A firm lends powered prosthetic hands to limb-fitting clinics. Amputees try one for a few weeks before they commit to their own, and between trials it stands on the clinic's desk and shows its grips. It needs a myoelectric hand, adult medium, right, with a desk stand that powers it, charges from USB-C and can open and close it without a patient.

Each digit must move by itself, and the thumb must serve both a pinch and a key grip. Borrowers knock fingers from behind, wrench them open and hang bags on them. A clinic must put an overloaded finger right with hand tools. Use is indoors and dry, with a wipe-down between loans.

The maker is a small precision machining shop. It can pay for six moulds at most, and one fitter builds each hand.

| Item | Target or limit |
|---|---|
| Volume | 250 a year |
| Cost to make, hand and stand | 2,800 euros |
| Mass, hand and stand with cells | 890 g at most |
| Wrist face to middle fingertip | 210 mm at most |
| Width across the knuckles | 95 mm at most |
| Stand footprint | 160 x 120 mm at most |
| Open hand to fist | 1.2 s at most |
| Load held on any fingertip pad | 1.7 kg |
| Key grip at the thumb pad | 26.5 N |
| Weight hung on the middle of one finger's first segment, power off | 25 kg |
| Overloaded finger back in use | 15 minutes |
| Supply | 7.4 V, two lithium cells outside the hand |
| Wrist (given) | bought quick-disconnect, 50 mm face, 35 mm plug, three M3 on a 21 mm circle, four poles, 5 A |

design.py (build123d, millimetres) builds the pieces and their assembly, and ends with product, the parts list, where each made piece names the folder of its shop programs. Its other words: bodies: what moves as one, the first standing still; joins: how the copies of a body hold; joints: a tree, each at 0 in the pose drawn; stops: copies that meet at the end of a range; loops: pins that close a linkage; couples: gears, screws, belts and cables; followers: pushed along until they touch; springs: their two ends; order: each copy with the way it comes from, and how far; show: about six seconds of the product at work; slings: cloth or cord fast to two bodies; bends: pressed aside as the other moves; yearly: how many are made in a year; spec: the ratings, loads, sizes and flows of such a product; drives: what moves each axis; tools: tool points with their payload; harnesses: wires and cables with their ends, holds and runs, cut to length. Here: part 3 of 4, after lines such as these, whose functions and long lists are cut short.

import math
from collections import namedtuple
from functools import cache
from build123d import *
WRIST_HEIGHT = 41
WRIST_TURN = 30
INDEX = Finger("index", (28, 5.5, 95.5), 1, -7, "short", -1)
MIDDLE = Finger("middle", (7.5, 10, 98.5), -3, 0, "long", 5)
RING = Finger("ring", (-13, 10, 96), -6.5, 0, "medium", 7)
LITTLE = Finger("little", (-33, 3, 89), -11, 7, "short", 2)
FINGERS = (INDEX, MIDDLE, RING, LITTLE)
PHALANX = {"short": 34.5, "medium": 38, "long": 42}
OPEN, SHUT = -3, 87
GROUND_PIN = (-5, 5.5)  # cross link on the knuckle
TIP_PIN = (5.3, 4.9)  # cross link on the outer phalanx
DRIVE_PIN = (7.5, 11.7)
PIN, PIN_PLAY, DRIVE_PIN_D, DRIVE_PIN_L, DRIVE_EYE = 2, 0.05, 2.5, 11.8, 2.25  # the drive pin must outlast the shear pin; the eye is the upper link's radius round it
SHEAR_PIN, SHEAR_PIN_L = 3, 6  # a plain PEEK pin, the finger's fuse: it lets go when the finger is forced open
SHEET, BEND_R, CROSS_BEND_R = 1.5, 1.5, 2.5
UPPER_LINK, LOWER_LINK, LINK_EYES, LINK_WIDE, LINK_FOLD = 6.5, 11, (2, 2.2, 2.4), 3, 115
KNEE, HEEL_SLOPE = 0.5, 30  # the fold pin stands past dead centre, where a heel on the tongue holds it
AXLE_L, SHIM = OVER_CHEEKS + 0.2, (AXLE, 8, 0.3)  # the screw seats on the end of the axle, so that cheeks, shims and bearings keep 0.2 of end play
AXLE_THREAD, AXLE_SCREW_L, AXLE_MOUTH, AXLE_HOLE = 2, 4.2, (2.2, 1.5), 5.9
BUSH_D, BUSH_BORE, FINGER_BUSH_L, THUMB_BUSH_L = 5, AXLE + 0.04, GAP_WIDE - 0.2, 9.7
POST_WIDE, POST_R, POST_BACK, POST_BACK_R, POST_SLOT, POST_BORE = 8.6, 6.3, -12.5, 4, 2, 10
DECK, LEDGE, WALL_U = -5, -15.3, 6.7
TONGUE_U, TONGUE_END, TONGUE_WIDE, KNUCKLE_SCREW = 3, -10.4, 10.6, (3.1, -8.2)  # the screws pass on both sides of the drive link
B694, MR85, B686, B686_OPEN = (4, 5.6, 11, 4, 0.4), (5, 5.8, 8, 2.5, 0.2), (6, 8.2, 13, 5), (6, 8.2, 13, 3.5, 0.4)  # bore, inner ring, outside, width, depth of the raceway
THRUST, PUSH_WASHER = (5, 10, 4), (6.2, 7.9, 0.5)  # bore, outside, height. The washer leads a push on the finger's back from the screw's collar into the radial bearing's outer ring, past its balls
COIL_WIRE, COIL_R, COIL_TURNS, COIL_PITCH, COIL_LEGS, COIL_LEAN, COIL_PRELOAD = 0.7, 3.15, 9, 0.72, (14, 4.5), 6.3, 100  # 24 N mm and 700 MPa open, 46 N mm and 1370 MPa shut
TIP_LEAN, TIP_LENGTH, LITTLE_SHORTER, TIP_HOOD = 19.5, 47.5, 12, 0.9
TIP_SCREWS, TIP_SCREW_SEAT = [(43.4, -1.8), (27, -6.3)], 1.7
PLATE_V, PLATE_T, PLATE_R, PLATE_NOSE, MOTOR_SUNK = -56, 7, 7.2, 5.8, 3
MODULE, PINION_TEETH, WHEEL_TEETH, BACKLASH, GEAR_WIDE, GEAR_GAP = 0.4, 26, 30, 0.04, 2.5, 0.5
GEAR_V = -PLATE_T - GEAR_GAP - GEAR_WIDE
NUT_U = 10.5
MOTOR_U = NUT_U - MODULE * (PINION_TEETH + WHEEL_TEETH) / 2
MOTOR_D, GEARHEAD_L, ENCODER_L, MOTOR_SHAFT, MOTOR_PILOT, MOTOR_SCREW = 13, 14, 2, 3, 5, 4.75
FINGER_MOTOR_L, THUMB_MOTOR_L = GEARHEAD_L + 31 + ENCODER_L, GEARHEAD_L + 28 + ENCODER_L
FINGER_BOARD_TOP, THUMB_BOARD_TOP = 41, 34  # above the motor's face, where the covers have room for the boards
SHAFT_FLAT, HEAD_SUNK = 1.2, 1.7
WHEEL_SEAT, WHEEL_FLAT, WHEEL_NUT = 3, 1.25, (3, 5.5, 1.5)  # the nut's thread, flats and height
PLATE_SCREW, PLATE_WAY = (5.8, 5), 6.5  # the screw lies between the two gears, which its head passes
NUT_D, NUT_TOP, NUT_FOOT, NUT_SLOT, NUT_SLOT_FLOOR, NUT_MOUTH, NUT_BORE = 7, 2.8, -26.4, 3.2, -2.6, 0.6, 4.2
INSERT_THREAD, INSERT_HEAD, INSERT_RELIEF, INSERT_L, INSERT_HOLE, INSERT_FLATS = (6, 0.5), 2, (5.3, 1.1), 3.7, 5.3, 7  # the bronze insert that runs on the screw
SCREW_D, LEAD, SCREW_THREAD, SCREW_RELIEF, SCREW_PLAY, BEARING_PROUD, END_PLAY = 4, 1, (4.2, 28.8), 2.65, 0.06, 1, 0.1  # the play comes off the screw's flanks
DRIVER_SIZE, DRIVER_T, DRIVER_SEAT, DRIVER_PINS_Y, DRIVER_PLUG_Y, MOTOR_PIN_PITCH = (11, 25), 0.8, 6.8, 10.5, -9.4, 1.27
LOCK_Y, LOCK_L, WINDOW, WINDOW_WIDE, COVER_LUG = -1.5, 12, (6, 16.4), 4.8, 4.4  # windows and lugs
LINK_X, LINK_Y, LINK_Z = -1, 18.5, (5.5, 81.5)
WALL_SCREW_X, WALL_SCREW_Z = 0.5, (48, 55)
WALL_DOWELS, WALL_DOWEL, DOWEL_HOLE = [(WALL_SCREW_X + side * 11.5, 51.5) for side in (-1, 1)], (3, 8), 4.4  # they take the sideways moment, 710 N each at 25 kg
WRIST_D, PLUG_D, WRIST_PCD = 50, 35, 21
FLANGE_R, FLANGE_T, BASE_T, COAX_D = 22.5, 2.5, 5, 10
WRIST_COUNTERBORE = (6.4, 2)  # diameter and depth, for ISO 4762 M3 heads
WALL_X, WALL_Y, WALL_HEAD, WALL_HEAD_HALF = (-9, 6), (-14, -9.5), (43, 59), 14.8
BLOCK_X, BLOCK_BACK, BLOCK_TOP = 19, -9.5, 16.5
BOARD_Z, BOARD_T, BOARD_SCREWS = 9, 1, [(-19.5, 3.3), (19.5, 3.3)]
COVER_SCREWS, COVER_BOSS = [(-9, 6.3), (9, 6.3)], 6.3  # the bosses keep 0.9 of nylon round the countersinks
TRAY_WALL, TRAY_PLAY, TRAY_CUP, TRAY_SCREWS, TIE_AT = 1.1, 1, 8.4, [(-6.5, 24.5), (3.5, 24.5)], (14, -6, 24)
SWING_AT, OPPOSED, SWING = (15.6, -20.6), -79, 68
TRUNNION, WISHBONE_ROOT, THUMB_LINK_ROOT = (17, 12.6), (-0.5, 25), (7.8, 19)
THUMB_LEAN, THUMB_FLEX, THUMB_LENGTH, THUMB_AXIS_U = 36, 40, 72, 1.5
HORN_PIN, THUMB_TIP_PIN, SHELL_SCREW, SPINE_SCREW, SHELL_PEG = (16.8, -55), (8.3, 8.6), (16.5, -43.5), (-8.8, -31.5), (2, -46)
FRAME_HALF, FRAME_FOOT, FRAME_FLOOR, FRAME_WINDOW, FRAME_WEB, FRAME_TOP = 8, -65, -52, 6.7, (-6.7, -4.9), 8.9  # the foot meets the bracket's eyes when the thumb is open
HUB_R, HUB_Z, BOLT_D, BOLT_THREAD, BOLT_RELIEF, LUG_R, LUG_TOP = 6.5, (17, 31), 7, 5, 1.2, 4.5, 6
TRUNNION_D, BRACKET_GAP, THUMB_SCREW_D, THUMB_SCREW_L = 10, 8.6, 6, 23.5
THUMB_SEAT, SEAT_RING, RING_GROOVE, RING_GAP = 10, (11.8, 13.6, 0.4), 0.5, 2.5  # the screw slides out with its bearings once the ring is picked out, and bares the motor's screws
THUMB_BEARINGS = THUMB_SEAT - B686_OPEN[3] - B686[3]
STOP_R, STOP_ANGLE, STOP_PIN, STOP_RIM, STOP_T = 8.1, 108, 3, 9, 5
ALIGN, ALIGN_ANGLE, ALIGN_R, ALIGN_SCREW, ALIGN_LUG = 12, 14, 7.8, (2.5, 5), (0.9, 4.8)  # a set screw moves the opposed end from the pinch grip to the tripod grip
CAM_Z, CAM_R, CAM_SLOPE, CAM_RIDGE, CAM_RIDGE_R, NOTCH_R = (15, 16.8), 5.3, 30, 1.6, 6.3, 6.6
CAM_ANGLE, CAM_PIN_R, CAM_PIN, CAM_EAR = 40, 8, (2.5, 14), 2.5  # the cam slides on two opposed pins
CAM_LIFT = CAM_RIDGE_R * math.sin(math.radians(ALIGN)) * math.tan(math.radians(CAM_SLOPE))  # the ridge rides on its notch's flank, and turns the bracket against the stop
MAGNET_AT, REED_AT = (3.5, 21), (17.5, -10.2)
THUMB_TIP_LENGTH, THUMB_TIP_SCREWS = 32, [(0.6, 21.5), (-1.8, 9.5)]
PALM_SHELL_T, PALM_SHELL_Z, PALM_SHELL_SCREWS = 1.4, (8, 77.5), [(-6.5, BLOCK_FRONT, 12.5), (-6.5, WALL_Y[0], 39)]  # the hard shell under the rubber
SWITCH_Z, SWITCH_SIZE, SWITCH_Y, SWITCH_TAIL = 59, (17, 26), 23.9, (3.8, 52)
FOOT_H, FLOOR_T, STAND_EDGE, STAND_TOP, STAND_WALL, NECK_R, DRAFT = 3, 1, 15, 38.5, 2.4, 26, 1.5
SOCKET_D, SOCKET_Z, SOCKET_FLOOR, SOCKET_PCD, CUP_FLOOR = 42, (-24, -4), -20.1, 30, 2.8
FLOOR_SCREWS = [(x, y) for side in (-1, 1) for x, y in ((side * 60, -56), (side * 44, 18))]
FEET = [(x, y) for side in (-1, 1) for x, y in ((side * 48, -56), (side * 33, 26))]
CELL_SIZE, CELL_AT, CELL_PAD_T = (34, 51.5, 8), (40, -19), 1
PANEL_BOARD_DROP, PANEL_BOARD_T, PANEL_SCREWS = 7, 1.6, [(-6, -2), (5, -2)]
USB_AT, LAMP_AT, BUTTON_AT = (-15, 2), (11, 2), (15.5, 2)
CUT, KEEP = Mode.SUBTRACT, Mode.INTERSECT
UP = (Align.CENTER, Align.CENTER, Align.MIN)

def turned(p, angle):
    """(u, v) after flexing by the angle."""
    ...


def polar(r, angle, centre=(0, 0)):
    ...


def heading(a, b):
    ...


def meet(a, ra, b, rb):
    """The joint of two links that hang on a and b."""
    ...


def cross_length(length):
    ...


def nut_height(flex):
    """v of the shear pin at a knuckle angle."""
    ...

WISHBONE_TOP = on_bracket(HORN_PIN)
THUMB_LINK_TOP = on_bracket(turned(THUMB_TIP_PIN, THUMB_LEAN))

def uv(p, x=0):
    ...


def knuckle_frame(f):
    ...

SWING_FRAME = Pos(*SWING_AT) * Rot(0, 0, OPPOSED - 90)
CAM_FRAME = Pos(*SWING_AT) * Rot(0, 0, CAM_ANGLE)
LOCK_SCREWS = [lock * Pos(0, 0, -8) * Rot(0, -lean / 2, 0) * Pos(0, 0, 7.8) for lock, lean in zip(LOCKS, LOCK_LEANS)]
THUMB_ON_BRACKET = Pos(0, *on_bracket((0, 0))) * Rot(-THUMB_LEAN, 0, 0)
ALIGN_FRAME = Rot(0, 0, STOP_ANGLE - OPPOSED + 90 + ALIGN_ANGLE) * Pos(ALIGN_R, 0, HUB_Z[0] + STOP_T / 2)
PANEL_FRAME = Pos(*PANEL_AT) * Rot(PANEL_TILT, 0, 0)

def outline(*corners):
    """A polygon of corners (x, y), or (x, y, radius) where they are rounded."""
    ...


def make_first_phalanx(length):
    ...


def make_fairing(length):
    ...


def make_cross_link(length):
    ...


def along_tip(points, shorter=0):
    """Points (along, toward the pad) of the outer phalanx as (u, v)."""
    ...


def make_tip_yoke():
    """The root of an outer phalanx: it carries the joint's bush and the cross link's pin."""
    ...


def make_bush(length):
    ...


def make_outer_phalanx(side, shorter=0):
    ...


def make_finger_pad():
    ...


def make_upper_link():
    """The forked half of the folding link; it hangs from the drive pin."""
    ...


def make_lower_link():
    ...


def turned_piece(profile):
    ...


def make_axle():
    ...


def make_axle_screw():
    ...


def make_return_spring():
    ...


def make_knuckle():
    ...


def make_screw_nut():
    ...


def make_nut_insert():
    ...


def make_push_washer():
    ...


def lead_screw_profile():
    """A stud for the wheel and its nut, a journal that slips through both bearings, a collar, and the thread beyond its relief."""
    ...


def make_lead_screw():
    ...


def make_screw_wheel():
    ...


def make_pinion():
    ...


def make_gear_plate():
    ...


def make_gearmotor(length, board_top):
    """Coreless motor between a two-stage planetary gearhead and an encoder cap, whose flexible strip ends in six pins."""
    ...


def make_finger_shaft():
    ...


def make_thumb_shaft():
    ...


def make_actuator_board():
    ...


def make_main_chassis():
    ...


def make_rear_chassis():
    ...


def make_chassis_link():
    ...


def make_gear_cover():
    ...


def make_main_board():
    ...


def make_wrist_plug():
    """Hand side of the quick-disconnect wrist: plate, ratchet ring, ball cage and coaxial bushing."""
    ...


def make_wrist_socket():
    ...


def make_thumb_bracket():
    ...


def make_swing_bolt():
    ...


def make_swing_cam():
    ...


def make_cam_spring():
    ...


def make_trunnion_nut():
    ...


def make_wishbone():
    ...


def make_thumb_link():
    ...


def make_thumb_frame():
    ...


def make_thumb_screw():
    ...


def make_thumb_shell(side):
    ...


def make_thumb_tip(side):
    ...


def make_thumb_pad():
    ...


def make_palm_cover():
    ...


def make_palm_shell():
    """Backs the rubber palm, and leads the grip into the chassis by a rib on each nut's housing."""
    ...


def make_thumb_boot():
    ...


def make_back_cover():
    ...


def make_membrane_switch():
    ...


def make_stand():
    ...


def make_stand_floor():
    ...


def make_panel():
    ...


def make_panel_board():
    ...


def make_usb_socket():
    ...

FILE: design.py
def make_stem_part(side):
    """A lamp or push button whose 2 mm stem reaches the panel's face."""
    with BuildPart() as part:
        Box(side, side, 1.6, align=UP)
        Cylinder(1, PANEL_BOARD_DROP + 0.3, align=UP)
        fillet(part.faces().sort_by(Axis.Z)[-1].edges(), 0.5)
    return part.part


def make_cell_pad():
    with BuildPart() as pad:
        with BuildSketch():
            RectangleRounded(*CELL_SIZE[:2], 2)
        extrude(amount=CELL_PAD_T)
    return pad.part


def make_cell():
    with BuildPart() as cell:
        Box(*CELL_SIZE, align=UP)
        fillet(cell.edges().filter_by(Axis.Y), 2.4)
    return cell.part


# ======== Standard parts

def make_screw(d, length, head, high, key=0, edge=0.15, point=0.12):
    """Origin under the head. key: hexagon socket, else a cross recess."""
    with BuildPart() as screw:
        revolve(Plane.XZ * outline((0, high), (head / 2, high, edge), (head / 2, 0), (d / 2, 0), (d / 2, point * d - length), (max(0.5 - point, 0.1) * d, -length), (0, -length)))
        with BuildSketch(Plane.XY.offset(high)):
            if key:
                RegularPolygon(key / 2, 6, major_radius=False)
            else:
                Rectangle(head / 2, d / 4)
                Rectangle(d / 4, head / 2)
        extrude(amount=-0.55 * high, mode=CUT)
    return screw.part


def make_cap_screw(d, length):
    head, key = {1.6: (3, 1.5), 2: (3.8, 1.5), 3: (5.5, 2.5)}[d]
    return make_screw(d, length, head, d, key)


def make_button_screw(length):
    return make_screw(3, length, 5.7, 1.65, 2, 1.4)


def make_tapping_screw(d, length):
    return make_screw(d, length, 1.9 * d, 0.83 * d, edge=0.4 * d, point=0.8)


def make_countersunk_screw(length):
    with BuildPart() as screw:
        revolve(Plane.XZ * outline((0, 0), (2.24, 0), (1, -1.24), (1, 0.2 - length), (0.8, -length), (0, -length)))
        with BuildSketch():
            RegularPolygon(0.65, 6, major_radius=False)
        extrude(amount=-0.9, mode=CUT)
    return screw.part


def make_set_screw(d, length):
    with BuildPart() as screw:
        revolve(Plane.XZ * outline((0, 0), (d / 2, 0), (d / 2, 0.3 - length), (d / 2 - 0.3, -length), (0, -length)))
        with BuildSketch():
            RegularPolygon(0.65, 6, major_radius=False)
        extrude(amount=-2, mode=CUT)
    return screw.part


def make_thin_nut(d, flats, high):
    with BuildPart() as nut:
        with BuildSketch():
            RegularPolygon(flats / 2, 6, major_radius=False)
        extrude(amount=high)
        Hole(d / 2)
    return nut.part


def make_ring(bore, outside, high):
    with BuildPart() as ring:
        Cylinder(outside / 2, high, align=UP)
        Hole(bore / 2)
    return ring.part


def make_retaining_ring():
    with BuildPart() as ring:
        add(make_ring(*SEAT_RING))
        with Locations((SEAT_RING[1] / 2, 0)):
            Box(4, RING_GAP, 2, mode=CUT)
    return ring.part


def make_dowel(d, length):
    r, c = d / 2, d / 10
    return turned_piece([(0, 0), (r - c, 0), (r, c), (r, length - c), (r - c, length), (0, length)])


def make_housing_washer(bore, outside, high):
    """With the balls and their cage."""
    inner, r = bore / 2 + 0.1, outside / 2
    return turned_piece([(inner, 1.15), (r - 0.3, 1.15), (r - 0.3, high - 1.1), (r, high - 1.1), (r, high), (inner, high)])


def make_shaft_washer(bore, outside, high):
    return turned_piece([(bore / 2, 0), (outside / 2 - 0.1, 0), (outside / 2 - 0.1, 1.1), (bore / 2, 1.1)])


def raceway(r, wide, deep):
    return [(r, wide / 2 - 0.6), (r - deep, wide / 2 - 0.4), (r - deep, wide / 2 + 0.4), (r, wide / 2 + 0.6)] if deep else []


def make_inner_ring(bore, ring, outside, wide, groove=0):
    return turned_piece([(bore / 2, 0), (ring / 2, 0), *raceway(ring / 2, wide, groove), (ring / 2, wide), (bore / 2, wide)])


def make_outer_ring(bore, ring, outside, wide, groove=0):
    """With the shields, and the balls as a band in the raceway."""
    r, shield = outside / 2, ring / 2 + 0.05
    return turned_piece([(shield, 0.3), (r - 0.7, 0.3), (r - 0.7, 0), (r, 0), (r, wide), (r - 0.7, wide), (r - 0.7, wide - 0.3), (shield, wide - 0.3), *raceway(shield, wide, groove)[::-1]])


def make_reed_switch():
    with BuildPart() as reed:
        Box(7, 2.4, 2.4, align=UP)
    return reed.part


# ======== Where everything stands

HAND = Pos(0, 0, WRIST_HEIGHT) * Rot(0, 0, WRIST_TURN)
BRACKET = HAND * SWING_FRAME
THUMB = BRACKET * THUMB_ON_BRACKET
THUMB_TIP = THUMB * Rot(THUMB_LEAN, 0, 0)
THUMB_MOTOR = THUMB * uv((THUMB_AXIS_U, FRAME_FLOOR))
THUMB_FOOT = THUMB * uv((THUMB_AXIS_U, FRAME_FOOT))
PANEL_BOARD = PANEL_FRAME * Pos(0, 0, -PANEL_BOARD_DROP)
TO_X, TO_MINUS_X, TO_PALM, TO_BACK, OVER = Rot(0, 90, 0), Rot(0, -90, 0), Rot(90, 0, 0), Rot(-90, 0, 0), Rot(180, 0, 0)
Pose = namedtuple("Pose", "knuckle first outer cross upper lower nut plate motor screw")


def pose(f):
    """The frames of one finger's links, from its knuckle angle."""
    base, length = HAND * knuckle_frame(f), PHALANX[f.size]
    joint, drive = turned((0, length), f.flex), turned(DRIVE_PIN, f.flex)
    pin = meet(joint, math.hypot(*TIP_PIN), GROUND_PIN, cross_length(length))
    nut = (NUT_U, nut_height(f.flex))
    upper = base * uv(drive) * Rot(heading(nut, drive), 0, 0)
    return Pose(base, base * Rot(f.flex, 0, 0), base * uv(joint) * Rot(heading(joint, pin) - heading((0, 0), TIP_PIN), 0, 0), base * uv(GROUND_PIN) * Rot(heading(GROUND_PIN, pin), 0, 0),
                upper, upper * uv((KNEE, -UPPER_LINK)), base * uv(nut), base * Pos(0, 0, PLATE_V), base * uv((MOTOR_U, PLATE_V - MOTOR_SUNK)),
                base * uv((NUT_U, PLATE_V)) * Rot(0, 0, 180 / WHEEL_TEETH - 90))


def centred(length):
    """A pin across the digit."""
    return Pos(-length / 2, 0, 0) * TO_X


def on_motor(board_top):
    return Pos(0, DRIVER_SEAT, board_top - 0.5 - DRIVER_SIZE[1] / 2) * TO_BACK * Rot(0, 0, 180)


def leaning(root, top):
    return BRACKET * Pos(0, *root) * Rot(-heading(root, top), 0, 0)


POSES = [pose(f) for f in FINGERS]
SIDES = (-1, 1)
WISHBONE = leaning(WISHBONE_ROOT, WISHBONE_TOP)
THUMB_LINK = leaning(THUMB_LINK_ROOT, THUMB_LINK_TOP)
AXLES = [p.first * Pos(0, 0, v) * Rot(0, 0, 180 * (f is INDEX and v == 0)) for f, p in zip(FINGERS, POSES) for v in (0, PHALANX[f.size])] + [THUMB * Rot(0, 0, 180)]
KNUCKLE_BEARINGS = [p.knuckle * side * Pos(0, 0, POST_SLOT / 2) for p in POSES for side in (TO_MINUS_X, TO_X)]
WRIST_HOLES = [Pos(*polar(WRIST_PCD / 2, a)) for a in (90, 210, 330)]

if __name__ == "__main__":
    index, middle, ring, little = POSES
    short, medium, long = PHALANX.values()
    knuckle, plate, pinion, wheel, lead_screw, nut = make_knuckle(), make_gear_plate(), make_pinion(), make_screw_wheel(), make_lead_screw(), make_screw_nut()
    motor, shaft, driver = make_gearmotor(FINGER_MOTOR_L, FINGER_BOARD_TOP), make_finger_shaft(), make_actuator_board()
    upper, lower, shear_pin, spring = make_upper_link(), make_lower_link(), make_dowel(SHEAR_PIN, SHEAR_PIN_L), make_return_spring()
    axle, axle_screw, yoke, bush, insert, push_washer = make_axle(), make_axle_screw(), make_tip_yoke(), make_bush(FINGER_BUSH_L), make_nut_insert(), make_push_washer()
    first, fairing, cross = make_first_phalanx(short), make_fairing(short), make_cross_link(short)
    left, right, pad = make_outer_phalanx(-1), make_outer_phalanx(1), make_finger_pad()

    small_screw, plate_screw, wrist_screw, board_screw = make_cap_screw(1.6, 5), make_cap_screw(1.6, 10), make_cap_screw(3, 8), make_cap_screw(2, 5)
    tip_screw, plastic_screw, floor_screw, button_screw, cover_screw = make_tapping_screw(1.6, 5), make_tapping_screw(2.2, 6.5), make_tapping_screw(2.2, 9.5), make_button_screw(5), make_countersunk_screw(6)
    link_pin, drive_pin, thumb_pin, stub_pin = make_dowel(PIN, 8), make_dowel(DRIVE_PIN_D, DRIVE_PIN_L), make_dowel(PIN, 12), make_dowel(PIN, 5)
    cell, cell_pad, foot = make_cell(), make_cell_pad(), turned_piece([(0, 0), (5, 0), (4.2, -FOOT_H), (0, -FOOT_H)])
    assembly = Compound(children=[
        Pos() * make_stand(),  # Stand-1
        Pos(0, 0, FOOT_H) * make_stand_floor(),  # Stand floor-1
        *[Pos(x, y, FOOT_H) * OVER * floor_screw for x, y in FLOOR_SCREWS],  # Floor screw
        *[Pos(x, y, FOOT_H) * foot for x, y in FEET],  # Foot
        *[Pos(side * CELL_AT[0], CELL_AT[1], FOOT_H + FLOOR_T) * cell_pad for side in SIDES],  # Cell pad
        *[Pos(side * CELL_AT[0], CELL_AT[1], FOOT_H + FLOOR_T + CELL_PAD_T) * cell for side in SIDES],  # Cell
        PANEL_FRAME * make_panel(),  # Panel-1
        PANEL_BOARD * Pos(0, 0, -PANEL_BOARD_T) * make_panel_board(),  # Panel board-1
        *[PANEL_BOARD * Pos(x, y, -PANEL_BOARD_T) * OVER * plastic_screw for x, y in PANEL_SCREWS],  # Panel screw
        PANEL_BOARD * Pos(*USB_AT) * make_usb_socket(),  # USB socket-1
        PANEL_BOARD * Pos(*LAMP_AT) * make_stem_part(2.6),  # Lamp-1
        PANEL_BOARD * Pos(*BUTTON_AT) * make_stem_part(3.6),  # Power button-1
        HAND * make_wrist_socket(),  # Wrist socket-1
        *[Pos(*polar(SOCKET_PCD / 2, a + WRIST_TURN), WRIST_HEIGHT + SOCKET_Z[0] - CUP_FLOOR) * OVER * make_button_screw(6) for a in (90, 210, 330)],  # Socket screw
        HAND * make_wrist_plug(),  # Wrist plug-1
        HAND * make_rear_chassis(),  # Rear chassis-1
        *[HAND * hole * Pos(0, 0, BASE_T - WRIST_COUNTERBORE[1]) * wrist_screw for hole in WRIST_HOLES],  # Wrist screw
        HAND * make_main_chassis(),  # Main chassis-1
        *[HAND * Pos(WALL_SCREW_X, WALL_Y[1] - 2.5, z) * TO_PALM * wrist_screw for z in WALL_SCREW_Z],  # Chassis screw
        *[HAND * Pos(x, WALL_Y[0], z) * TO_BACK * make_dowel(*WALL_DOWEL) for x, z in WALL_DOWELS],  # Chassis dowel
        HAND * Pos(LINK_X, LINK_Y + SHEET, LINK_Z[0]) * TO_PALM * make_chassis_link(),  # Chassis link-1
        *[HAND * Pos(LINK_X, LINK_Y + SHEET, z) * TO_BACK * button_screw for z in LINK_Z],  # Link screw
        HAND * make_gear_cover(),  # Gear cover-1
        *[HAND * Pos(x, WALL_Y[0], z) * TO_PALM * floor_screw for x, z in TRAY_SCREWS],  # Gear cover screw
        HAND * Pos(0, 0, BOARD_Z) * make_main_board(),  # Main board-1
        *[HAND * Pos(x, y, BOARD_Z + BOARD_T) * board_screw for x, y in BOARD_SCREWS],  # Board screw
        HAND * make_palm_shell(),  # Palm shell-1
        *[HAND * Pos(x, y - 2.4, z) * TO_PALM * cover_screw for x, y, z in PALM_SHELL_SCREWS],  # Palm screw
        *[HAND * lock * make_countersunk_screw(LOCK_L) for lock in LOCK_SCREWS],  # Lock screw
        HAND * make_palm_cover(),  # Palm cover-1
        HAND * make_thumb_boot(),  # Thumb boot-1
        HAND * make_back_cover(),  # Back cover-1
        *[HAND * Pos(x, LINK_Y + 2.4, z) * TO_BACK * cover_screw for x, z in COVER_SCREWS],  # Cover screw
        HAND * Pos(LINK_X, SWITCH_Y, SWITCH_Z) * TO_BACK * make_membrane_switch(),  # Membrane switch-1
        *[p.knuckle * knuckle for p in (middle, ring)],  # Knuckle
        *[p.knuckle * uv((WALL_U - HEAD_SUNK, KNUCKLE_SCREW[1]), side * KNUCKLE_SCREW[0]) * TO_PALM * small_screw for p in (middle, ring) for side in SIDES],  # Knuckle screw
        *[place * make_outer_ring(*B694) for place in KNUCKLE_BEARINGS],  # Knuckle bearing outer
        *[place * make_inner_ring(*B694) for place in KNUCKLE_BEARINGS],  # Knuckle bearing inner
        *[place * Pos(0, 0, B694[3]) * make_ring(*SHIM) for place in KNUCKLE_BEARINGS],  # Knuckle shim
        *[p.plate * plate for p in POSES],  # Gear plate
        *[p.plate * uv((PLATE_SCREW[1], HEAD_SUNK - PLATE_T), side * PLATE_SCREW[0]) * OVER * plate_screw for p in POSES for side in SIDES],  # Plate screw
        *[p.motor * motor for p in POSES],  # Finger gearmotor
        *[p.motor * Rot(0, 0, -90) * shaft for p in POSES],  # Finger motor shaft
        *[p.motor * Pos(side * MOTOR_SCREW, 0, HEAD_SUNK + MOTOR_SUNK - PLATE_T) * OVER * small_screw for p in POSES for side in SIDES],  # Motor screw
        *[p.motor * on_motor(FINGER_BOARD_TOP) * driver for p in POSES],  # Actuator board
        *[p.motor * Pos(0, 0, GEAR_V + MOTOR_SUNK) * Rot(0, 0, -90) * pinion for p in POSES],  # Pinion
        *[p.screw * Pos(0, 0, GEAR_V) * wheel for p in POSES],  # Screw wheel
        *[p.screw * Pos(0, 0, GEAR_V) * OVER * make_thin_nut(*WHEEL_NUT) for p in POSES],  # Wheel nut
        *[p.screw * lead_screw for p in POSES],  # Lead screw
        *[p.screw * Pos(0, 0, BEARING_PROUD - MR85[3]) * make_outer_ring(*MR85) for p in POSES],  # Screw bearing outer
        *[p.screw * Pos(0, 0, BEARING_PROUD - MR85[3]) * make_inner_ring(*MR85) for p in POSES],  # Screw bearing inner
        *[p.screw * Pos(0, 0, GEAR_V + GEAR_WIDE) * make_housing_washer(*THRUST) for p in POSES],  # Thrust bearing outer
        *[p.screw * Pos(0, 0, GEAR_V + GEAR_WIDE) * make_shaft_washer(*THRUST) for p in POSES],  # Thrust bearing inner
        *[p.screw * Pos(0, 0, BEARING_PROUD) * push_washer for p in POSES],  # Push washer
        *[p.nut * nut for p in POSES],  # Screw nut
        *[p.nut * Pos(0, 0, NUT_FOOT) * insert for p in POSES],  # Nut insert
        *[p.nut * centred(SHEAR_PIN_L) * shear_pin for p in POSES],  # Shear pin
        *[p.lower * lower for p in POSES],  # Lower link
        *[p.lower * centred(5) * stub_pin for p in POSES],  # Fold pin
        *[p.upper * upper for p in POSES],  # Upper link
        *[p.upper * centred(DRIVE_PIN_L) * drive_pin for p in POSES],  # Drive pin
        *[p.first * first for p in (index, little)],  # First phalanx short
        ring.first * make_first_phalanx(medium),  # First phalanx medium-1
        middle.first * make_first_phalanx(long),  # First phalanx long-1
        *[p.first * fairing for p in (index, little)],  # Fairing short
        ring.first * make_fairing(medium),  # Fairing medium-1
        middle.first * make_fairing(long),  # Fairing long-1
        *[p.cross * cross for p in (index, little)],  # Cross link short
        ring.cross * make_cross_link(medium),  # Cross link medium-1
        middle.cross * make_cross_link(long),  # Cross link long-1
        *[p.cross * centred(8) * link_pin for p in POSES],  # Link pin
        *[p.outer * uv(TIP_PIN) * centred(8) * link_pin for p in POSES],  # Tip pin
        *[place * Rot(COIL_LEAN, 0, 0) * spring for place in AXLES[1::2]],  # Return spring
        *[place * Pos(-AXLE_L / 2, 0, 0) * TO_MINUS_X * axle for place in AXLES],  # Axle
        *[place * Pos(AXLE_L / 2, 0, 0) * TO_X * axle_screw for place in AXLES],  # Axle screw
        *[p.outer * yoke for p in POSES],  # Tip yoke
        *[p.outer * TO_X * bush for p in POSES],  # Finger bush
        *[p.outer * left for p in (index, middle, ring)],  # Outer phalanx left
        *[p.outer * right for p in (index, middle, ring)],  # Outer phalanx right
        little.outer * make_outer_phalanx(-1, LITTLE_SHORTER),  # Little phalanx left-1
        little.outer * make_outer_phalanx(1, LITTLE_SHORTER),  # Little phalanx right-1
        *[p.outer * uv(along_tip([(0, 0)], LITTLE_SHORTER * (p is little))[0]) * pad for p in POSES],  # Finger pad
        *[p.outer * uv(at, -TIP_SCREW_SEAT) * TO_MINUS_X * tip_screw for p in POSES for at in along_tip(TIP_SCREWS, LITTLE_SHORTER * (p is little))],  # Tip screw
        BRACKET * make_thumb_bracket(),  # Thumb bracket-1
        HAND * Pos(*SWING_AT) * make_swing_bolt(),  # Swing bolt-1
        HAND * CAM_FRAME * Pos(0, 0, -CAM_LIFT) * make_swing_cam(),  # Swing cam-1
        *[HAND * CAM_FRAME * Pos(side * CAM_PIN_R, 0, FLANGE_T) * make_dowel(*CAM_PIN) for side in SIDES],  # Cam pin
        HAND * Pos(*SWING_AT, LUG_TOP) * make_cam_spring(),  # Cam spring-1
        HAND * Pos(*polar(STOP_R, STOP_ANGLE, SWING_AT), BLOCK_TOP - 5.5) * make_dowel(STOP_PIN, 10),  # Stop pin-1
        BRACKET * ALIGN_FRAME * Pos(0, polar(STOP_R, -ALIGN_ANGLE)[1] + STOP_PIN / 2 + ALIGN_SCREW[1]) * TO_BACK * make_set_screw(*ALIGN_SCREW),  # Alignment screw-1
        BRACKET * Pos(-HUB_R, *MAGNET_AT) * TO_X * make_dowel(3, 2),  # Magnet-1
        HAND * Pos(*REED_AT, BLOCK_TOP) * make_reed_switch(),  # Reed switch-1
        THUMB * uv((THUMB_AXIS_U, -THUMB_LENGTH)) * TO_X * make_trunnion_nut(),  # Trunnion nut-1
        WISHBONE * make_wishbone(),  # Wishbone-1
        *[WISHBONE * Pos(side * 6.1, 0, 0) * centred(5) * stub_pin for side in SIDES],  # Wishbone pin
        THUMB * uv(HORN_PIN) * centred(10) * make_dowel(PIN, 10),  # Horn pin-1
        THUMB_LINK * make_thumb_link(),  # Thumb link-1
        THUMB_LINK * centred(12) * thumb_pin,  # Thumb link pin-1
        THUMB_TIP * uv(THUMB_TIP_PIN) * centred(12) * thumb_pin,  # Thumb tip pin-1
        THUMB * make_thumb_frame(),  # Thumb frame-1
        THUMB_MOTOR * make_gearmotor(THUMB_MOTOR_L, THUMB_BOARD_TOP),  # Thumb gearmotor-1
        THUMB_MOTOR * make_thumb_shaft(),  # Thumb motor shaft-1
        *[THUMB_FOOT * Pos(side * MOTOR_SCREW, 0, THUMB_SEAT + HEAD_SUNK) * OVER * small_screw for side in SIDES],  # Motor screw
        THUMB_MOTOR * on_motor(THUMB_BOARD_TOP) * driver,  # Actuator board
        THUMB_FOOT * make_thumb_screw(),  # Thumb lead screw-1
        THUMB_FOOT * Pos(0, 0, THUMB_BEARINGS) * make_outer_ring(*B686),  # Thumb bearing outer-1
        THUMB_FOOT * Pos(0, 0, THUMB_BEARINGS) * make_inner_ring(*B686),  # Thumb bearing inner-1
        THUMB_FOOT * Pos(0, 0, THUMB_BEARINGS + B686[3]) * make_outer_ring(*B686_OPEN),  # Thumb open bearing outer-1
        THUMB_FOOT * Pos(0, 0, THUMB_BEARINGS + B686[3]) * make_inner_ring(*B686_OPEN),  # Thumb open bearing inner-1
        THUMB_FOOT * Pos(0, 0, THUMB_BEARINGS - SEAT_RING[2]) * make_retaining_ring(),  # Retaining ring-1
        THUMB * make_thumb_shell(1),  # Thumb shell front-1
        THUMB * make_thumb_shell(-1),  # Thumb shell back-1
        THUMB_TIP * make_thumb_tip(1),  # Thumb tip front-1
        THUMB_TIP * make_thumb_tip(-1),  # Thumb tip back-1
        THUMB_TIP * TO_X * make_bush(THUMB_BUSH_L),  # Thumb bush-1
        THUMB_TIP * make_thumb_pad(),  # Thumb pad-1
        *[THUMB_TIP * uv(at, -TIP_SCREW_SEAT) * TO_MINUS_X * tip_screw for at in THUMB_TIP_SCREWS],  # Tip screw
        *[THUMB * uv(at, -TIP_SCREW_SEAT) * TO_MINUS_X * tip_screw for at in (SHELL_SCREW, SPINE_SCREW)],  # Tip screw
    ])


# ======== The product

def point(frame, *at):
    return [round(c, 3) for c in (frame * Pos(*at)).position]


def way(frame, *to):
    return [round(c, 5) for c in ((frame * Pos(*to)).position - frame.position).normalized()]


def shift(frame, *by):
    return [round(c, 3) for c in (frame * Pos(*by)).position - frame.position]


def made(material, finish, *names, **more):
    return {name: {"folder": name.lower().replace(" ", "_"), "material": material, "finish": finish, **more} for name in names}


def thread(male, d, pitch, start, end):
    return {"male": male, "d": d, "pitch": pitch, "from": list(start), "to": list(end)}


def hinge(name, on, moves, frame, axis=(1, 0, 0), **more):
    return {"name": name, "type": "hinge", "on": on, "moves": moves, "at": point(frame), "axis": way(frame, *axis), **more}


def put(copies, frame=None, to=(0, 0, 1), travel=20, **more):
    return {"put": [copies] if isinstance(copies, str) else copies, **({"from": way(frame, *to), "travel": travel} if frame else {}), **more}


def several(name, *numbers):
    return [f"{name}-{n}" for n in numbers]


def bearing(name, n):
    return [f"{name} bearing outer-{n}", f"{name} bearing inner-{n}"]


# Both motors give 2.65 mN m an ampere: 1.3 A continuously (rated), and 2.5 A, the thumb's 2.3 A, for the moment of gripping (peak). Then the current goes off, as the screws lock themselves.
# At the peak a finger's screw gets 122 N mm and pulls with 270 N on a lever of 9.4 to 14.1 mm; the thumb's gets 132 N mm and pushes with 235 N on one of 17.6 to 22.3 mm.
# The drives are rated at their shortest lever.
# Undoing a full grip takes 0.7 A, the thumb's 1 A. At the first open signal after power-up each digit opens slowly with up to 1.6 A until it meets its stop, and counts from there.
FINGER_MOTOR = "coreless DC motor 13 x 31, 7.4 V 6 W, 0.7 ohm, 26500 rpm, with planetary gearhead 20:1 and encoder, 47 long in all"
THUMB_GEARMOTOR = "coreless DC motor 13 x 28, 7.4 V 5 W, 0.95 ohm, 26500 rpm, with planetary gearhead 27:1 and encoder, 44 long in all"
WRIST = "quick-disconnect prosthetic wrist 50 mm, with ratchet brake and 4-pole coaxial slip ring 5 A"
FACE_THREADS = [thread(False, 1.6, 0.35, (side * MOTOR_SCREW, 0, 0), (side * MOTOR_SCREW, 0, 4.5)) for side in SIDES]
BLACK, RUBBER = "#151517 paint", "#242526 rubber"
X, MINUS_X, FRONT, BACK, BELOW, STAND = (1, 0, 0), (-1, 0, 0), (0, -1, 0), (0, 1, 0), (0, 0, -1), Pos()

pieces = {
    **made("aluminium 7075-T6", "aluminium", "Main chassis", "Knuckle", "Gear plate", "Thumb bracket", "Thumb frame"),
    **made("aluminium 7075-T6", "black anodised aluminium", "Rear chassis", threads=[thread(False, BOLT_THREAD, 0.8, (*SWING_AT, 0), (*SWING_AT, LUG_TOP))]),
    **made("aluminium 7075-T6", "#151517 anodised", "Tip yoke"),
    **made("aluminium 7075-T6", "aluminium", "Screw nut", threads=[thread(False, *INSERT_THREAD, (0, 0, NUT_FOOT), (0, 0, NUT_FOOT + INSERT_HOLE))]),
    **made("phosphor bronze", "bronze", "Nut insert", threads=[thread(False, SCREW_D, LEAD, (0, 0, -INSERT_HEAD), (0, 0, INSERT_L)), thread(True, *INSERT_THREAD, (0, 0, INSERT_RELIEF[1]), (0, 0, INSERT_L))]),
    **made("phosphor bronze", "bronze", "Push washer", "Finger bush", "Thumb bush"),
    **made("stainless steel 304", "stainless steel", *[f"First phalanx {size}" for size in PHALANX], "Thumb link", "Chassis link"),
    **made("stainless steel 303", "stainless steel", "Lead screw", threads=[thread(True, SCREW_D, LEAD, *[(0, 0, z) for z in SCREW_THREAD]), thread(True, WHEEL_NUT[0], 0.5, (0, 0, GEAR_V + 0.8), (0, 0, lead_screw_profile()[0][1]))]),
    **made("stainless steel 303", "stainless steel", "Thumb lead screw", threads=[thread(True, THUMB_SCREW_D, LEAD, (0, 0, -3), (0, 0, -THUMB_SCREW_L))]),
    **made("stainless steel 420", "stainless steel", "Swing bolt", threads=[thread(True, BOLT_THREAD, 0.8, (0, 0, 0.3), (0, 0, LUG_TOP - BOLT_RELIEF))]),
    **made("stainless steel 303", "stainless steel", "Pinion"),
    **made("stainless steel 420", "stainless steel", "Swing cam", *[f"Cross link {size}" for size in PHALANX]),
    **made("titanium grade 2", "titanium", "Axle", threads=[thread(False, AXLE_THREAD, 0.4, (0, 0, AXLE_MOUTH[1] - AXLE_L), (0, 0, AXLE_HOLE - AXLE_L))]),
    **made("titanium grade 2", "titanium", "Axle screw", threads=[thread(True, AXLE_THREAD, 0.4, (0, 0, 0.4 - AXLE_MOUTH[1]), (0, 0, -AXLE_SCREW_L))]),
    **made("brass C360", "brass", "Upper link", "Lower link", "Screw wheel", "Wishbone"),
    **made("acetal (POM)", "white plastic", "Trunnion nut", threads=[thread(False, THUMB_SCREW_D, LEAD, (-TRUNNION_D / 2, 0, 0), (TRUNNION_D / 2, 0, 0))]),
    **made("spring steel", "blackened steel", "Return spring", flexible=True),
    **made("spring steel", "steel", "Cam spring"),
    **made("PA12", BLACK, *[f"Fairing {size}" for size in PHALANX], *[f"{kind} phalanx {side}" for kind in ("Outer", "Little") for side in ("left", "right")],
           *[f"Thumb {kind} {side}" for kind in ("shell", "tip") for side in ("front", "back")], "Back cover", "Panel"),
    **made("PA12", "dark grey plastic", "Gear cover", "Palm shell"),
    **made("silicone", RUBBER, "Finger pad", "Thumb pad"),
    **made("rubber EPDM", RUBBER, "Palm cover", "Thumb boot"),
    **made("ABS", "#c9cabf plastic", "Stand"),
    **made("aluminium 5754", "aluminium", "Stand floor"),
    **made("foam", "black foam", "Cell pad"),
    **made("FR4", "green", "Main board", "Actuator board", "Panel board"),
    "Finger gearmotor": {"bought": FINGER_MOTOR, "material": "steel", "finish": "nickel", "grams": 31, "threads": FACE_THREADS},
    "Finger motor shaft": {"bought": FINGER_MOTOR, "material": "steel", "finish": "steel", "grams": 0.8},
    "Thumb gearmotor": {"bought": THUMB_GEARMOTOR, "material": "steel", "finish": "nickel", "grams": 28, "threads": FACE_THREADS},
    "Thumb motor shaft": {"bought": THUMB_GEARMOTOR, "material": "steel", "finish": "steel", "grams": 0.6},
    "Wrist plug": {"bought": WRIST, "material": "steel", "finish": "dark grey steel", "grams": 60, "threads": [thread(False, 3, 0.5, point(hole), point(hole, 0, 0, -6.5)) for hole in WRIST_HOLES]},
    "Wrist socket": {"bought": WRIST, "material": "aluminium", "finish": "blackened steel", "grams": 35,
                     "threads": [thread(False, 3, 0.5, (*polar(SOCKET_PCD / 2, a), SOCKET_Z[0]), (*polar(SOCKET_PCD / 2, a), SOCKET_FLOOR)) for a in (90, 210, 330)]},
    "Lock screw": {"bought": f"countersunk socket screw for plastics 2 x {LOCK_L}, thread-forming", "material": "stainless steel", "finish": "stainless steel", "grams": 0.25,
                   "threads": [thread(True, 2, -0.9, (0, 0, -1.3), (0, 0, -LOCK_L))]},
    "Membrane switch": {"bought": "membrane switch, oval 17 x 26, self-adhesive, 4-way flexible tail", "material": "PET", "finish": "#2c2e2c plastic", "grams": 0.6},
    "Reed switch": {"bought": "moulded reed switch 7 x 2.4, normally open, 0.5 A, with leads", "material": "epoxy", "finish": "black plastic", "grams": 0.2},
    "Cell": {"bought": "lithium polymer pouch cell 803450, 3.7 V, 1500 mAh, 5 A, with protection board, 10k thermistor and leads", "material": "foil pouch, lithium polymer", "finish": "silver foil", "grams": 28},
    "USB socket": {"bought": "USB-C receptacle GT-USB-7051, upright, with four shell stakes, 5 V 3 A", "material": "stainless steel", "finish": "stainless steel", "grams": 0.6},
    "Lamp": {"bought": "green tower LED 2 mm, 2 V 5 mA", "material": "epoxy", "finish": "#9aa59a plastic", "grams": 0.1},
    "Power button": {"bought": "tactile switch 3.6 x 3.6 with long stem, 50 mA", "material": "PA6", "finish": "black plastic", "grams": 0.2},
    **{name: {"bought": f"hardened dowel pin {d} m6 x {length}, stainless steel C1, ISO 8734", "material": "hardened stainless steel, 52 HRC", "finish": "stainless steel", "grams": grams}
       for name, d, length, grams in (("Fold pin", PIN, 5, 0.12), ("Link pin", PIN, 8, 0.2), ("Tip pin", PIN, 8, 0.2), ("Thumb link pin", PIN, 12, 0.3), ("Stop pin", STOP_PIN, 10, 0.55),
                                      ("Cam pin", *CAM_PIN, 0.53), ("Chassis dowel", *WALL_DOWEL, 0.44))},
    "Drive pin": {"bought": f"needle roller {DRIVE_PIN_D} x {DRIVE_PIN_L}, DIN 5402, stainless steel X105CrMo17", "material": "hardened stainless steel, 58 HRC", "finish": "stainless steel", "grams": 0.45},
    "Shear pin": {"bought": f"plain dowel pin {SHEAR_PIN} x {SHEAR_PIN_L}, unfilled PEEK, ground", "material": "PEEK", "finish": "#b8a88a plastic", "grams": 0.055},
    "Knuckle shim": {"bought": "shim ring 4 x 8 x 0.3, DIN 988, stainless steel", "material": "stainless steel", "finish": "stainless steel", "grams": 0.09},
    "Retaining ring": {"bought": "single-turn retaining ring for a 13 mm bore, 0.4 thick, without lugs", "material": "stainless spring steel", "finish": "stainless steel", "grams": 0.1, "flexible": True},
    # The link turns on the smooth part of this pin, and its grooved end bites in the nylon
    "Thumb tip pin": {"bought": f"solid grooved pin {PIN} x 12, grooved for a quarter of its length, stainless steel", "material": "hardened stainless steel", "finish": "stainless steel", "grams": 0.3},
    **{f"{name} bearing {ring}": {"bought": size, "material": "hardened steel", "finish": "steel", "grams": mass} for name, size, *grams in (
        ("Knuckle", "ball bearing 694ZZ, 4 x 11 x 4, static rating 350 N", 1.3, 0.4), ("Screw", "ball bearing MR85ZZ, 5 x 8 x 2.5", 0.25, 0.1),
        ("Thrust", "thrust ball bearing F5-10M, 5 x 10 x 4, static rating 830 N", 0.9, 0.45), ("Thumb open", "ball bearing 618/6, open, 6 x 13 x 3.5", 1.3, 0.6))
       for ring, mass in zip(("outer", "inner"), grams)},
    **{f"Thumb bearing {ring}": {"bought": "BEARING 686"} for ring in ("outer", "inner")},
    **{name: {"bought": size} for size, names in {
        "ISO4762 M1.6x5": ["Knuckle screw", "Motor screw"], "ISO4762 M2x5": ["Board screw"], "ISO4762 M1.6x10": ["Plate screw"], "ISO4035 M3": ["Wheel nut"], "ISO4762 M3x8": ["Wrist screw", "Chassis screw"],
        "ISO7380 M3x5": ["Link screw"], "ISO7380 M3x6": ["Socket screw"], "ISO10642 M2x6": ["Cover screw", "Palm screw"],
        "TAPPING 1.6x5": ["Tip screw"], "TAPPING 2.2x6.5": ["Panel screw"], "TAPPING 2.2x9.5": ["Gear cover screw", "Floor screw"],
        "ISO4026 M2.5x5": ["Alignment screw"], "ISO2338 2x5": ["Wishbone pin"], "ISO2338 2x10": ["Horn pin"], "MAGNET 3x2": ["Magnet"], "FOOT 10x3": ["Foot"]}.items() for name in names},
}

bodies = {"stand": ["Stand-1"],
          "hand": ["Main chassis-1", "Rear chassis-1", "Wrist plug-1", *several("Wrist screw", 1, 2, 3), *several("Chassis screw", 1, 2), "Chassis link-1", *several("Link screw", 1, 2), "Gear cover-1",
                   *several("Gear cover screw", 1, 2), "Main board-1", *several("Board screw", 1, 2), "Palm cover-1", "Thumb boot-1", "Back cover-1", *several("Cover screw", 1, 2), "Membrane switch-1",
                   *several("Knuckle", 1, 2), *several("Knuckle screw", 1, 2, 3, 4), "Swing bolt-1", "Cam spring-1", "Stop pin-1", "Reed switch-1",
                   *several("Cam pin", 1, 2), *several("Chassis dowel", 1, 2), "Palm shell-1", *several("Palm screw", 1, 2), *several("Lock screw", 1, 2, 3)]}
joints = [hinge("wrist", "stand", "hand", HAND, (0, 0, 1), holds_by=["Wrist socket-1", "Wrist plug-1"])]
joins, loops, couples, drives, springs, finger_steps, actuator_steps = [], [], [], [], [], {}, []

for k, (f, p) in enumerate(zip(FINGERS, POSES), 1):
    n, a, b, length = f.name, 2 * k - 1, 2 * k, PHALANX[f.size]
    steel, shell, tie = (f"{kind} {f.size}-{1 + (f is LITTLE)}" for kind in ("First phalanx", "Fairing", "Cross link"))
    halves = [f"Little phalanx {side}-1" if f is LITTLE else f"Outer phalanx {side}-{k}" for side in ("left", "right")]
    post = f"Knuckle-{k - 1}" if f in (MIDDLE, RING) else "Main chassis-1"
    coil = p.first * Pos(0, 0, length) * Rot(COIL_LEAN, 0, 0)
    bodies["hand"] += [f"Gear plate-{k}", f"Finger gearmotor-{k}", f"Actuator board-{k}", f"Screw bearing outer-{k}", f"Thrust bearing outer-{k}", f"Push washer-{k}", f"Link pin-{k}",
                       *several("Plate screw", a, b), *several("Motor screw", a, b), *several("Knuckle bearing outer", a, b)]
    bodies |= {f"{n} first phalanx": [steel, shell, f"Drive pin-{k}", f"Return spring-{k}", *several("Axle", a, b), *several("Knuckle shim", a, b), *several("Axle screw", a, b), *several("Knuckle bearing inner", a, b)],
               f"{n} outer phalanx": [f"Tip yoke-{k}", f"Finger bush-{k}", *halves, f"Finger pad-{k}", f"Tip pin-{k}", *several("Tip screw", a, b)],
               f"{n} cross link": [tie],
               f"{n} upper link": [f"Upper link-{k}", f"Fold pin-{k}"],
               f"{n} lower link": [f"Lower link-{k}"],
               f"{n} nut": [f"Screw nut-{k}", f"Nut insert-{k}", f"Shear pin-{k}"],
               f"{n} screw": [f"Lead screw-{k}", f"Screw wheel-{k}", f"Wheel nut-{k}", f"Screw bearing inner-{k}", f"Thrust bearing inner-{k}"],
               f"{n} rotor": [f"Finger motor shaft-{k}", f"Pinion-{k}"]}
    joints += [hinge(f"{n} knuckle", "hand", f"{n} first phalanx", p.first, range=[OPEN - f.flex, SHUT - f.flex], after={f"{n} fold": 0}),  # an empty hand's pads meet its palm some degrees sooner
               hinge(f"{n} middle joint", f"{n} first phalanx", f"{n} outer phalanx", p.outer),
               hinge(f"{n} cross link", "hand", f"{n} cross link", p.cross),
               hinge(f"{n} drive pin", f"{n} first phalanx", f"{n} upper link", p.upper),
               # the return spring draws the drive link onto its heel; a push on the finger's back folds it and bends the finger
               hinge(f"{n} fold", f"{n} upper link", f"{n} lower link", p.lower, range=[0, LINK_FOLD], holds_by="load", after={f"{n} stroke": 0}),
               hinge(f"{n} stroke", "hand", f"{n} nut", p.nut, (0, 0, 1), type="slide"),
               hinge(f"{n} screw", "hand", f"{n} screw", p.screw, (0, 0, 1)),
               hinge(f"{n} rotor", "hand", f"{n} rotor", p.motor, (0, 0, 1))]
    loops += [{"between": [f"{n} cross link", f"{n} outer phalanx"], "at": point(p.outer * uv(TIP_PIN)), "axis": way(p.outer, *X)},
              {"between": [f"{n} lower link", f"{n} nut"], "at": point(p.nut), "axis": way(p.nut, *X)}]
    couples += [{"follows": f"{n} screw", "drive": f"{n} stroke", "ratio": -360 / LEAD, "between": [f"Lead screw-{k}", f"Nut insert-{k}"]},
                {"follows": f"{n} rotor", "drive": f"{n} screw", "ratio": -WHEEL_TEETH / PINION_TEETH, "between": [f"Pinion-{k}", f"Screw wheel-{k}"]}]
    drives += [{"joint": f"{n} knuckle", "by": [f"Finger gearmotor-{k}", f"Finger motor shaft-{k}"], "rated": 1.25, "peak": 2.5, "speed": 89}]
    springs += [{"copy": f"Return spring-{k}", "from": [f"{n} first phalanx", point(coil, -COIL_TURNS * COIL_PITCH / 2, COIL_R, -COIL_LEGS[0])],
                 "to": [f"{n} outer phalanx", point(coil, COIL_TURNS * COIL_PITCH / 2, COIL_R, COIL_LEGS[1])]}]
    joins += [[one, other, "press"] for one, other in (
        (f"Drive pin-{k}", steel), (f"Fold pin-{k}", f"Upper link-{k}"), (f"Link pin-{k}", post), (f"Tip pin-{k}", f"Tip yoke-{k}"), (f"Finger bush-{k}", f"Tip yoke-{k}"),
        (f"Shear pin-{k}", f"Screw nut-{k}"), (f"Screw bearing outer-{k}", f"Gear plate-{k}"), *[(f"Knuckle bearing outer-{m}", post) for m in (a, b)])]  # the inner rings are a slip fit
    joins += [[f"Actuator board-{k}", f"Finger gearmotor-{k}", "solder"], [f"Pinion-{k}", f"Finger motor shaft-{k}", "glue"],
              *[[half, f"Tip yoke-{k}", "glue"] for half in halves]]
    out, away = shift(AXLES[a - 1], AXLE_SCREW_L + 0.1, 0, 0), shift(p.knuckle, 0, 25, 0)
    mount = [*[put(bearing("Knuckle", m), path=[shift(p.knuckle, side * (B694[3] - 0.2), 0, 0), shift(p.knuckle, 0, 0, 20)]) for m, side in zip((a, b), SIDES)],
             put(tie, p.cross), put(f"Link pin-{k}", p.knuckle, X, 10), put(several("Knuckle shim", a, b), p.knuckle),
             put(f"@{n} phalanx", p.first, (0, -0.18, 1), 55), put(f"Axle-{a}", AXLES[a - 1], MINUS_X, 17),
             put(f"Axle screw-{a}", path=[out, shift(AXLES[a - 1], 0, 0, 1.4), shift(AXLES[a - 1], 2, 0, 0), away]),
             put(f"@{n} tip", p.first, (0, 0.3, 1), 25), put(f"Axle-{b}", p.first, MINUS_X, 17), put(f"Axle screw-{b}", p.first, X, 6), put(f"Tip pin-{k}", p.first, X, 12)]
    groups = [{"group": f"{n} link", "steps": [put(f"Upper link-{k}"), put(f"Lower link-{k}", p.upper, BELOW, 8), put(f"Fold pin-{k}", p.upper, X, 6)]},
              {"group": f"{n} phalanx", "steps": [put(steel), put(f"@{n} link", p.first, FRONT, 10), put(f"Drive pin-{k}", p.first, X, 14), put(shell, p.first, BACK)]},
              {"group": f"{n} tip", "steps": [put(f"Tip yoke-{k}"), put(f"Return spring-{k}", p.outer, BACK, 10), put(f"Finger bush-{k}", p.outer, MINUS_X, 12), put(halves[1], p.outer, X, 12),
                                              put(f"Finger pad-{k}", p.outer, MINUS_X, 10), put(halves[0], p.outer, MINUS_X, 12), put(several("Tip screw", a, b), p.outer, MINUS_X, 12)]},
              {"group": f"{n} nut", "steps": [put(f"Screw nut-{k}"), put(f"Nut insert-{k}", p.nut, BELOW, 6)]}]
    if f in (MIDDLE, RING):  # built on their own knuckles, as the neighbours leave no room for the axles
        groups += [{"group": f"{n} finger", "steps": [put(post), *mount]}]
        mount = [put(f"@{n} finger", p.knuckle, (0, 0, 1), 110), put(several("Knuckle screw", a - 2, b - 2), p.knuckle, FRONT, 12)]
    finger_steps[f] = (groups, mount)
    groups += [{"group": f"{n} actuator", "steps": [
        put(f"Gear plate-{k}"), put(bearing("Screw", k), p.plate, travel=6), put(f"Push washer-{k}", p.plate, travel=3), put(f"Lead screw-{k}", p.plate, travel=16), put(bearing("Thrust", k), p.plate, BELOW, 10), put(f"Screw wheel-{k}", p.plate, BELOW, 6),
        put(f"Wheel nut-{k}", p.plate, BELOW, 4), put([f"Finger gearmotor-{k}", f"Finger motor shaft-{k}"], p.plate, travel=40), put(several("Motor screw", a, b), p.plate, BELOW, 12),
        put(f"Pinion-{k}", p.plate, BELOW, 6), put(f"Actuator board-{k}", p.plate, BACK, 5), put(f"@{n} nut", p.plate, travel=25)]}]
    actuator_steps += [put(f"@{n} actuator", p.plate, BELOW, 65), put(several("Plate screw", a, b), p.plate, BELOW, 15),
                       put(f"Shear pin-{k}", path=[shift(p.plate, 7.2, 0, 0), shift(p.plate, 0, -25, 0)])]

bodies |= {"thumb bracket": ["Thumb bracket-1", "Alignment screw-1", "Magnet-1", *several("Wishbone pin", 1, 2), "Thumb link pin-1"],
           "swing cam": ["Swing cam-1"], "trunnion": ["Trunnion nut-1"], "wishbone": ["Wishbone-1"], "thumb link": ["Thumb link-1"],
           "thumb": ["Thumb frame-1", "Thumb gearmotor-1", *several("Motor screw", 9, 10), "Actuator board-5", "Thumb bearing outer-1", "Thumb open bearing outer-1", "Retaining ring-1", "Horn pin-1",
                     "Thumb shell front-1", "Thumb shell back-1", *several("Tip screw", 11, 12), "Axle-9", "Axle screw-9"],
           "thumb screw": ["Thumb lead screw-1", "Thumb motor shaft-1", "Thumb bearing inner-1", "Thumb open bearing inner-1"],
           "thumb tip": ["Thumb tip front-1", "Thumb tip back-1", "Thumb bush-1", "Thumb pad-1", "Thumb tip pin-1", *several("Tip screw", 9, 10)]}

TRUNNION_FRAME = THUMB * uv((THUMB_AXIS_U, -THUMB_LENGTH))
# The cam holds the swing at its two ends only, and the alignment screw, drawn set for the pinch grip, adds up to ALIGN below 0
joints += [hinge("thumb swing", "hand", "thumb bracket", BRACKET * Pos(0, 0, sum(HUB_Z) / 2), (0, 0, 1), range=[0, SWING], holds_by=["Swing cam-1", "Thumb bracket-1"]),
           hinge("cam lift", "hand", "swing cam", BRACKET * Pos(0, 0, sum(CAM_Z) / 2), (0, 0, 1), type="slide", range=[round(CAM_LIFT - CAM_RIDGE, 2), round(CAM_LIFT, 2)]),
           hinge("thumb flexion", "thumb bracket", "trunnion", TRUNNION_FRAME, range=[0, THUMB_FLEX]),
           hinge("thumb stroke", "trunnion", "thumb", TRUNNION_FRAME, (0, 0, 1), type="slide"),
           hinge("thumb screw", "thumb", "thumb screw", THUMB_FOOT * Pos(0, 0, B686[3]), (0, 0, 1)),
           hinge("wishbone", "thumb bracket", "wishbone", WISHBONE),
           hinge("thumb link", "thumb bracket", "thumb link", THUMB_LINK),
           hinge("thumb tip joint", "thumb", "thumb tip", THUMB)]
loops += [{"between": ["wishbone", "thumb"], "at": point(THUMB * uv(HORN_PIN)), "axis": way(THUMB, *X)},
          {"between": ["thumb link", "thumb tip"], "at": point(THUMB_TIP * uv(THUMB_TIP_PIN)), "axis": way(THUMB, *X)}]
couples += [{"follows": "thumb screw", "drive": "thumb stroke", "ratio": 360 / LEAD, "between": ["Thumb lead screw-1", "Trunnion nut-1"]}]
drives += [{"joint": "thumb flexion", "by": ["Thumb gearmotor-1", "Thumb motor shaft-1"], "rated": 1.8, "peak": 3.9, "speed": 40}]
springs += [{"copy": "Cam spring-1", "from": ["hand", point(BRACKET, 0, 0, LUG_TOP)], "to": ["swing cam", point(BRACKET, 0, 0, CAM_Z[0] - CAM_LIFT)]}]
joins += [[one, other, "press"] for one, other in (
    *[(pin, "Rear chassis-1") for pin in ("Stop pin-1", *several("Cam pin", 1, 2), *several("Chassis dowel", 1, 2))],
    ("Horn pin-1", "Thumb frame-1"), ("Thumb link pin-1", "Thumb bracket-1"), ("Thumb tip pin-1", "Thumb tip front-1"), ("Thumb tip pin-1", "Thumb tip back-1"),
    *[(pin, "Thumb bracket-1") for pin in several("Wishbone pin", 1, 2)])]
joins += [[one, other, "glue"] for one, other in (
    ("Magnet-1", "Thumb bracket-1"), ("Reed switch-1", "Rear chassis-1"), ("Membrane switch-1", "Back cover-1"), ("Thumb boot-1", "Palm cover-1"), ("Panel-1", "Stand-1"),
    ("Thumb bearing inner-1", "Thumb lead screw-1"), ("Thumb open bearing inner-1", "Thumb lead screw-1"), ("Thumb bush-1", "Thumb tip front-1"), ("Thumb bush-1", "Thumb tip back-1"),
    *[(copy, "Stand floor-1") for copy in several("Foot", 1, 2, 3, 4) + several("Cell pad", 1, 2)], *zip(several("Cell", 1, 2), several("Cell pad", 1, 2)))]
joins += [["Actuator board-5", "Thumb gearmotor-1", "solder"]] + [[copy, "Panel board-1", "solder"] for copy in ("USB socket-1", "Lamp-1", "Power button-1")]

# Wheel nuts, nut inserts, the swing bolt and all screws in metal go in with medium threadlocker, pressed and bonded bearing rings with retaining compound, yokes and the thumb's bush with epoxy.
# Each shear pin is a light press fit in its nut, and is pushed in and out with pin pliers; the link turns on it.
# Lead screws, nuts, thrust bearings, gears and pins are greased, and so are the swing cam, its pins and the swing bolt.
# Lead screws and the thumb actuator are screwed into their nuts, and the two rubber covers are stretched over the digits
# The wrist's socket is screwed to the stand first, and the finished hand snaps into it
order = [
    *[group for f in FINGERS for group in finger_steps[f][0]],
    {"group": "palm", "steps": [put("Main chassis-1"), *[step for f in (INDEX, LITTLE, MIDDLE, RING) for step in finger_steps[f][1]], *actuator_steps]},
    {"group": "thumb spindle", "steps": [put("Thumb lead screw-1"), put(bearing("Thumb", 1), THUMB), put(bearing("Thumb open", 1), THUMB)]},
    {"group": "thumb actuator", "steps": [
        put("Thumb frame-1"),
        put(["Thumb gearmotor-1", "Thumb motor shaft-1"], THUMB * Rot(-18, 0, 0), travel=15, turn={"at": point(THUMB_MOTOR, 0, MOTOR_D / 2 - 0.6, 0), "axis": way(THUMB, *X), "angle": -18}),
        put(several("Motor screw", 9, 10), THUMB, BELOW), put("@thumb spindle", THUMB, BELOW), put("Retaining ring-1", THUMB, BELOW, 30), put("Actuator board-5", THUMB, BACK, 5)]},
    {"group": "thumb tip", "steps": [put("Thumb tip back-1"), put(["Thumb bush-1", "Thumb pad-1"], THUMB, X), put("Thumb tip front-1", THUMB, X), put(several("Tip screw", 9, 10), THUMB, MINUS_X)]},
    {"group": "bracket", "steps": [
        put("Thumb bracket-1"), put("Alignment screw-1", BRACKET * ALIGN_FRAME, BACK, 8), put("Magnet-1", THUMB, MINUS_X, 5), put("Trunnion nut-1", THUMB, X, 15), put("Thumb link-1", THUMB), put("Thumb link pin-1", THUMB, X, 15),
        put("Wishbone-1", HAND), put("Wishbone pin-1", THUMB, MINUS_X, 8), put("Wishbone pin-2", THUMB, X, 8)]},
    {"group": "back", "steps": [put("Back cover-1"), put("Membrane switch-1", HAND, BACK, 5)]},
    {"group": "hand", "steps": [
        put("Rear chassis-1"), put("Stop pin-1", HAND, BELOW, 25), put(several("Cam pin", 1, 2), HAND), put("Reed switch-1", HAND, X),
        put(["Wrist plug-1", "Wrist socket-1"], HAND, BELOW), put(several("Wrist screw", 1, 2, 3), HAND),
        put("Main board-1", path=[shift(HAND, 0, 0, 5), shift(HAND, 0, 35, 0)]), put(several("Board screw", 1, 2), HAND),
        put("Cam spring-1", HAND, travel=60), put("Swing cam-1", HAND, travel=50), put("@bracket", path=[shift(HAND, 0, 0, 6), shift(BRACKET, 0, 30, 0)]), put("Swing bolt-1", HAND, travel=60),
        put("@thumb actuator", THUMB, travel=90), put("Horn pin-1", THUMB, X, 12), put("@thumb tip", THUMB_TIP, (0, 0.4, 1)), put("Thumb tip pin-1", THUMB, X, 15),
        put("Thumb shell front-1", THUMB, X, 15), put("Thumb shell back-1", THUMB, MINUS_X, 15), put(several("Tip screw", 11, 12), THUMB, MINUS_X, 10),
        put("Axle-9", THUMB, X), put("Axle screw-9", THUMB, MINUS_X, 8),
        put("Gear cover-1", HAND, (0, 1, 0.02), 40), put(several("Gear cover screw", 1, 2), HAND, FRONT, 15),
        put("@palm", HAND, (-0.05, 0, 1), 60), put(several("Chassis dowel", 1, 2), HAND, FRONT, 10), put(several("Chassis screw", 1, 2), HAND, FRONT, 15),
        put("Chassis link-1", HAND, BACK), put(several("Link screw", 1, 2), HAND, BACK),
        put("Palm shell-1", path=[shift(HAND, 0, -21, 0), shift(HAND, 0, 0, 30)]), put(several("Palm screw", 1, 2), HAND, FRONT),
        put("@back", HAND, BACK, 30), put(several("Cover screw", 1, 2), HAND, BACK), *[put(f"Lock screw-{k}", HAND * lock, travel=14) for k, lock in enumerate(LOCK_SCREWS, 1)],
        put("Palm cover-1", in_place="opened"), put("Thumb boot-1", in_place="opened")]},
    {"group": "panel", "steps": [put("Panel board-1"), put(["USB socket-1", "Lamp-1", "Power button-1"], PANEL_FRAME)]},
    {"group": "floor", "steps": [put("Stand floor-1"), put(several("Cell pad", 1, 2), STAND), put(several("Cell", 1, 2), STAND), put(several("Foot", 1, 2, 3, 4), STAND, BELOW)]},
    put("Stand-1"), put("@hand", STAND, travel=30), put(several("Socket screw", 1, 2, 3), STAND, BELOW),
    put("Panel-1", PANEL_FRAME), put("@panel", PANEL_FRAME, BELOW, 25), put(several("Panel screw", 1, 2), PANEL_FRAME, BELOW), put("@floor", STAND, BELOW), put(several("Floor screw", 1, 2, 3, 4), STAND, BELOW),
]


# Rails: VBAT, 7.4 V, laid out for 5 A, from the stand's two cells through the panel board's slow 5 A fuse and its switching transistor, which the
#   power button works and which cuts all drives, then through the wrist's slip ring to the main board. +3V3, under 50 mA, from a regulator on each board.
# Each motor and its encoder are soldered to their own actuator board, which gets the I2C bus, and VBAT through its own self-resetting 1.1 A fuse on the main board, by the digit's lead.
#   The driver (DRV8213, 4 A) itself chops the motor to 3.5 A less 0.44 A for each volt across it: 2.5 A at a stall, 0.3 A at full speed. So no digit takes more than 7.2 W,
#   0.97 A through its lead, at any speed or load, and all five no more than 4.85 A. Below that ceiling the main board shares out 21 W over the bus (2.9 A, 3.3 A from flat cells):
#   all digits close together, and where they ask for more they are tightened three at a time, while the screws hold the others.
# The charger reads the thermistors of both cells.
# The open and close signals come through the slip ring; the reed switch and the membrane switch go to inputs of the main board. There are no brakes.

def lead(copy, frame, out, row, **more):
    return {"on": copy, "by": "lead", "at": point(frame), "out": way(frame, *out), "row": way(frame, *row), **more}


def taped(copy, frame, along):
    return {"by": "tape", "on": copy, "at": point(frame), "along": way(frame, *along)}


def tied(copy, frame, along):
    return {"tie": copy, "at": point(frame), "along": way(frame, *along)}


def harness(name, after, a, b, cores, run, **holds):
    return {"name": name, "after": after, "ends": {"a": a, "b": b}, "holds": holds, "runs": [["a", *run, "b"]],
            "wires": [[net, f"a.{k}", f"b.{k}", wire, amps] for k, (net, wire, amps) in enumerate(cores, 1)]}


def socket(board, ref, **more):
    return {"board": board, "ref": ref, **more}


def cores(size, *rows):
    return [(net, f"{size} silicone {colour}", amps) for net, colour, amps in rows]


def digit_cores(size, k):
    return cores(size, (f"VBAT>VBAT{k}", "red", DIGIT_AMPS), ("GND", "black", DIGIT_AMPS), ("SDA", "white", 0.01), ("SCL", "yellow", 0.01))


def on_cell(k, side, y):
    return lead(f"Cell-{k}", Pos(side * (CELL_AT[0] - CELL_SIZE[0] / 2), y, FOOT_H + FLOOR_T + CELL_PAD_T + CELL_SIZE[2] / 2), (-side, 0, 0), (0, -side, 0), pitch=1.4)


ABOVE, MAIN, PANEL = (0, 0, 1), "Main board-1", "Panel board-1"
DIGIT_AMPS = 0.97
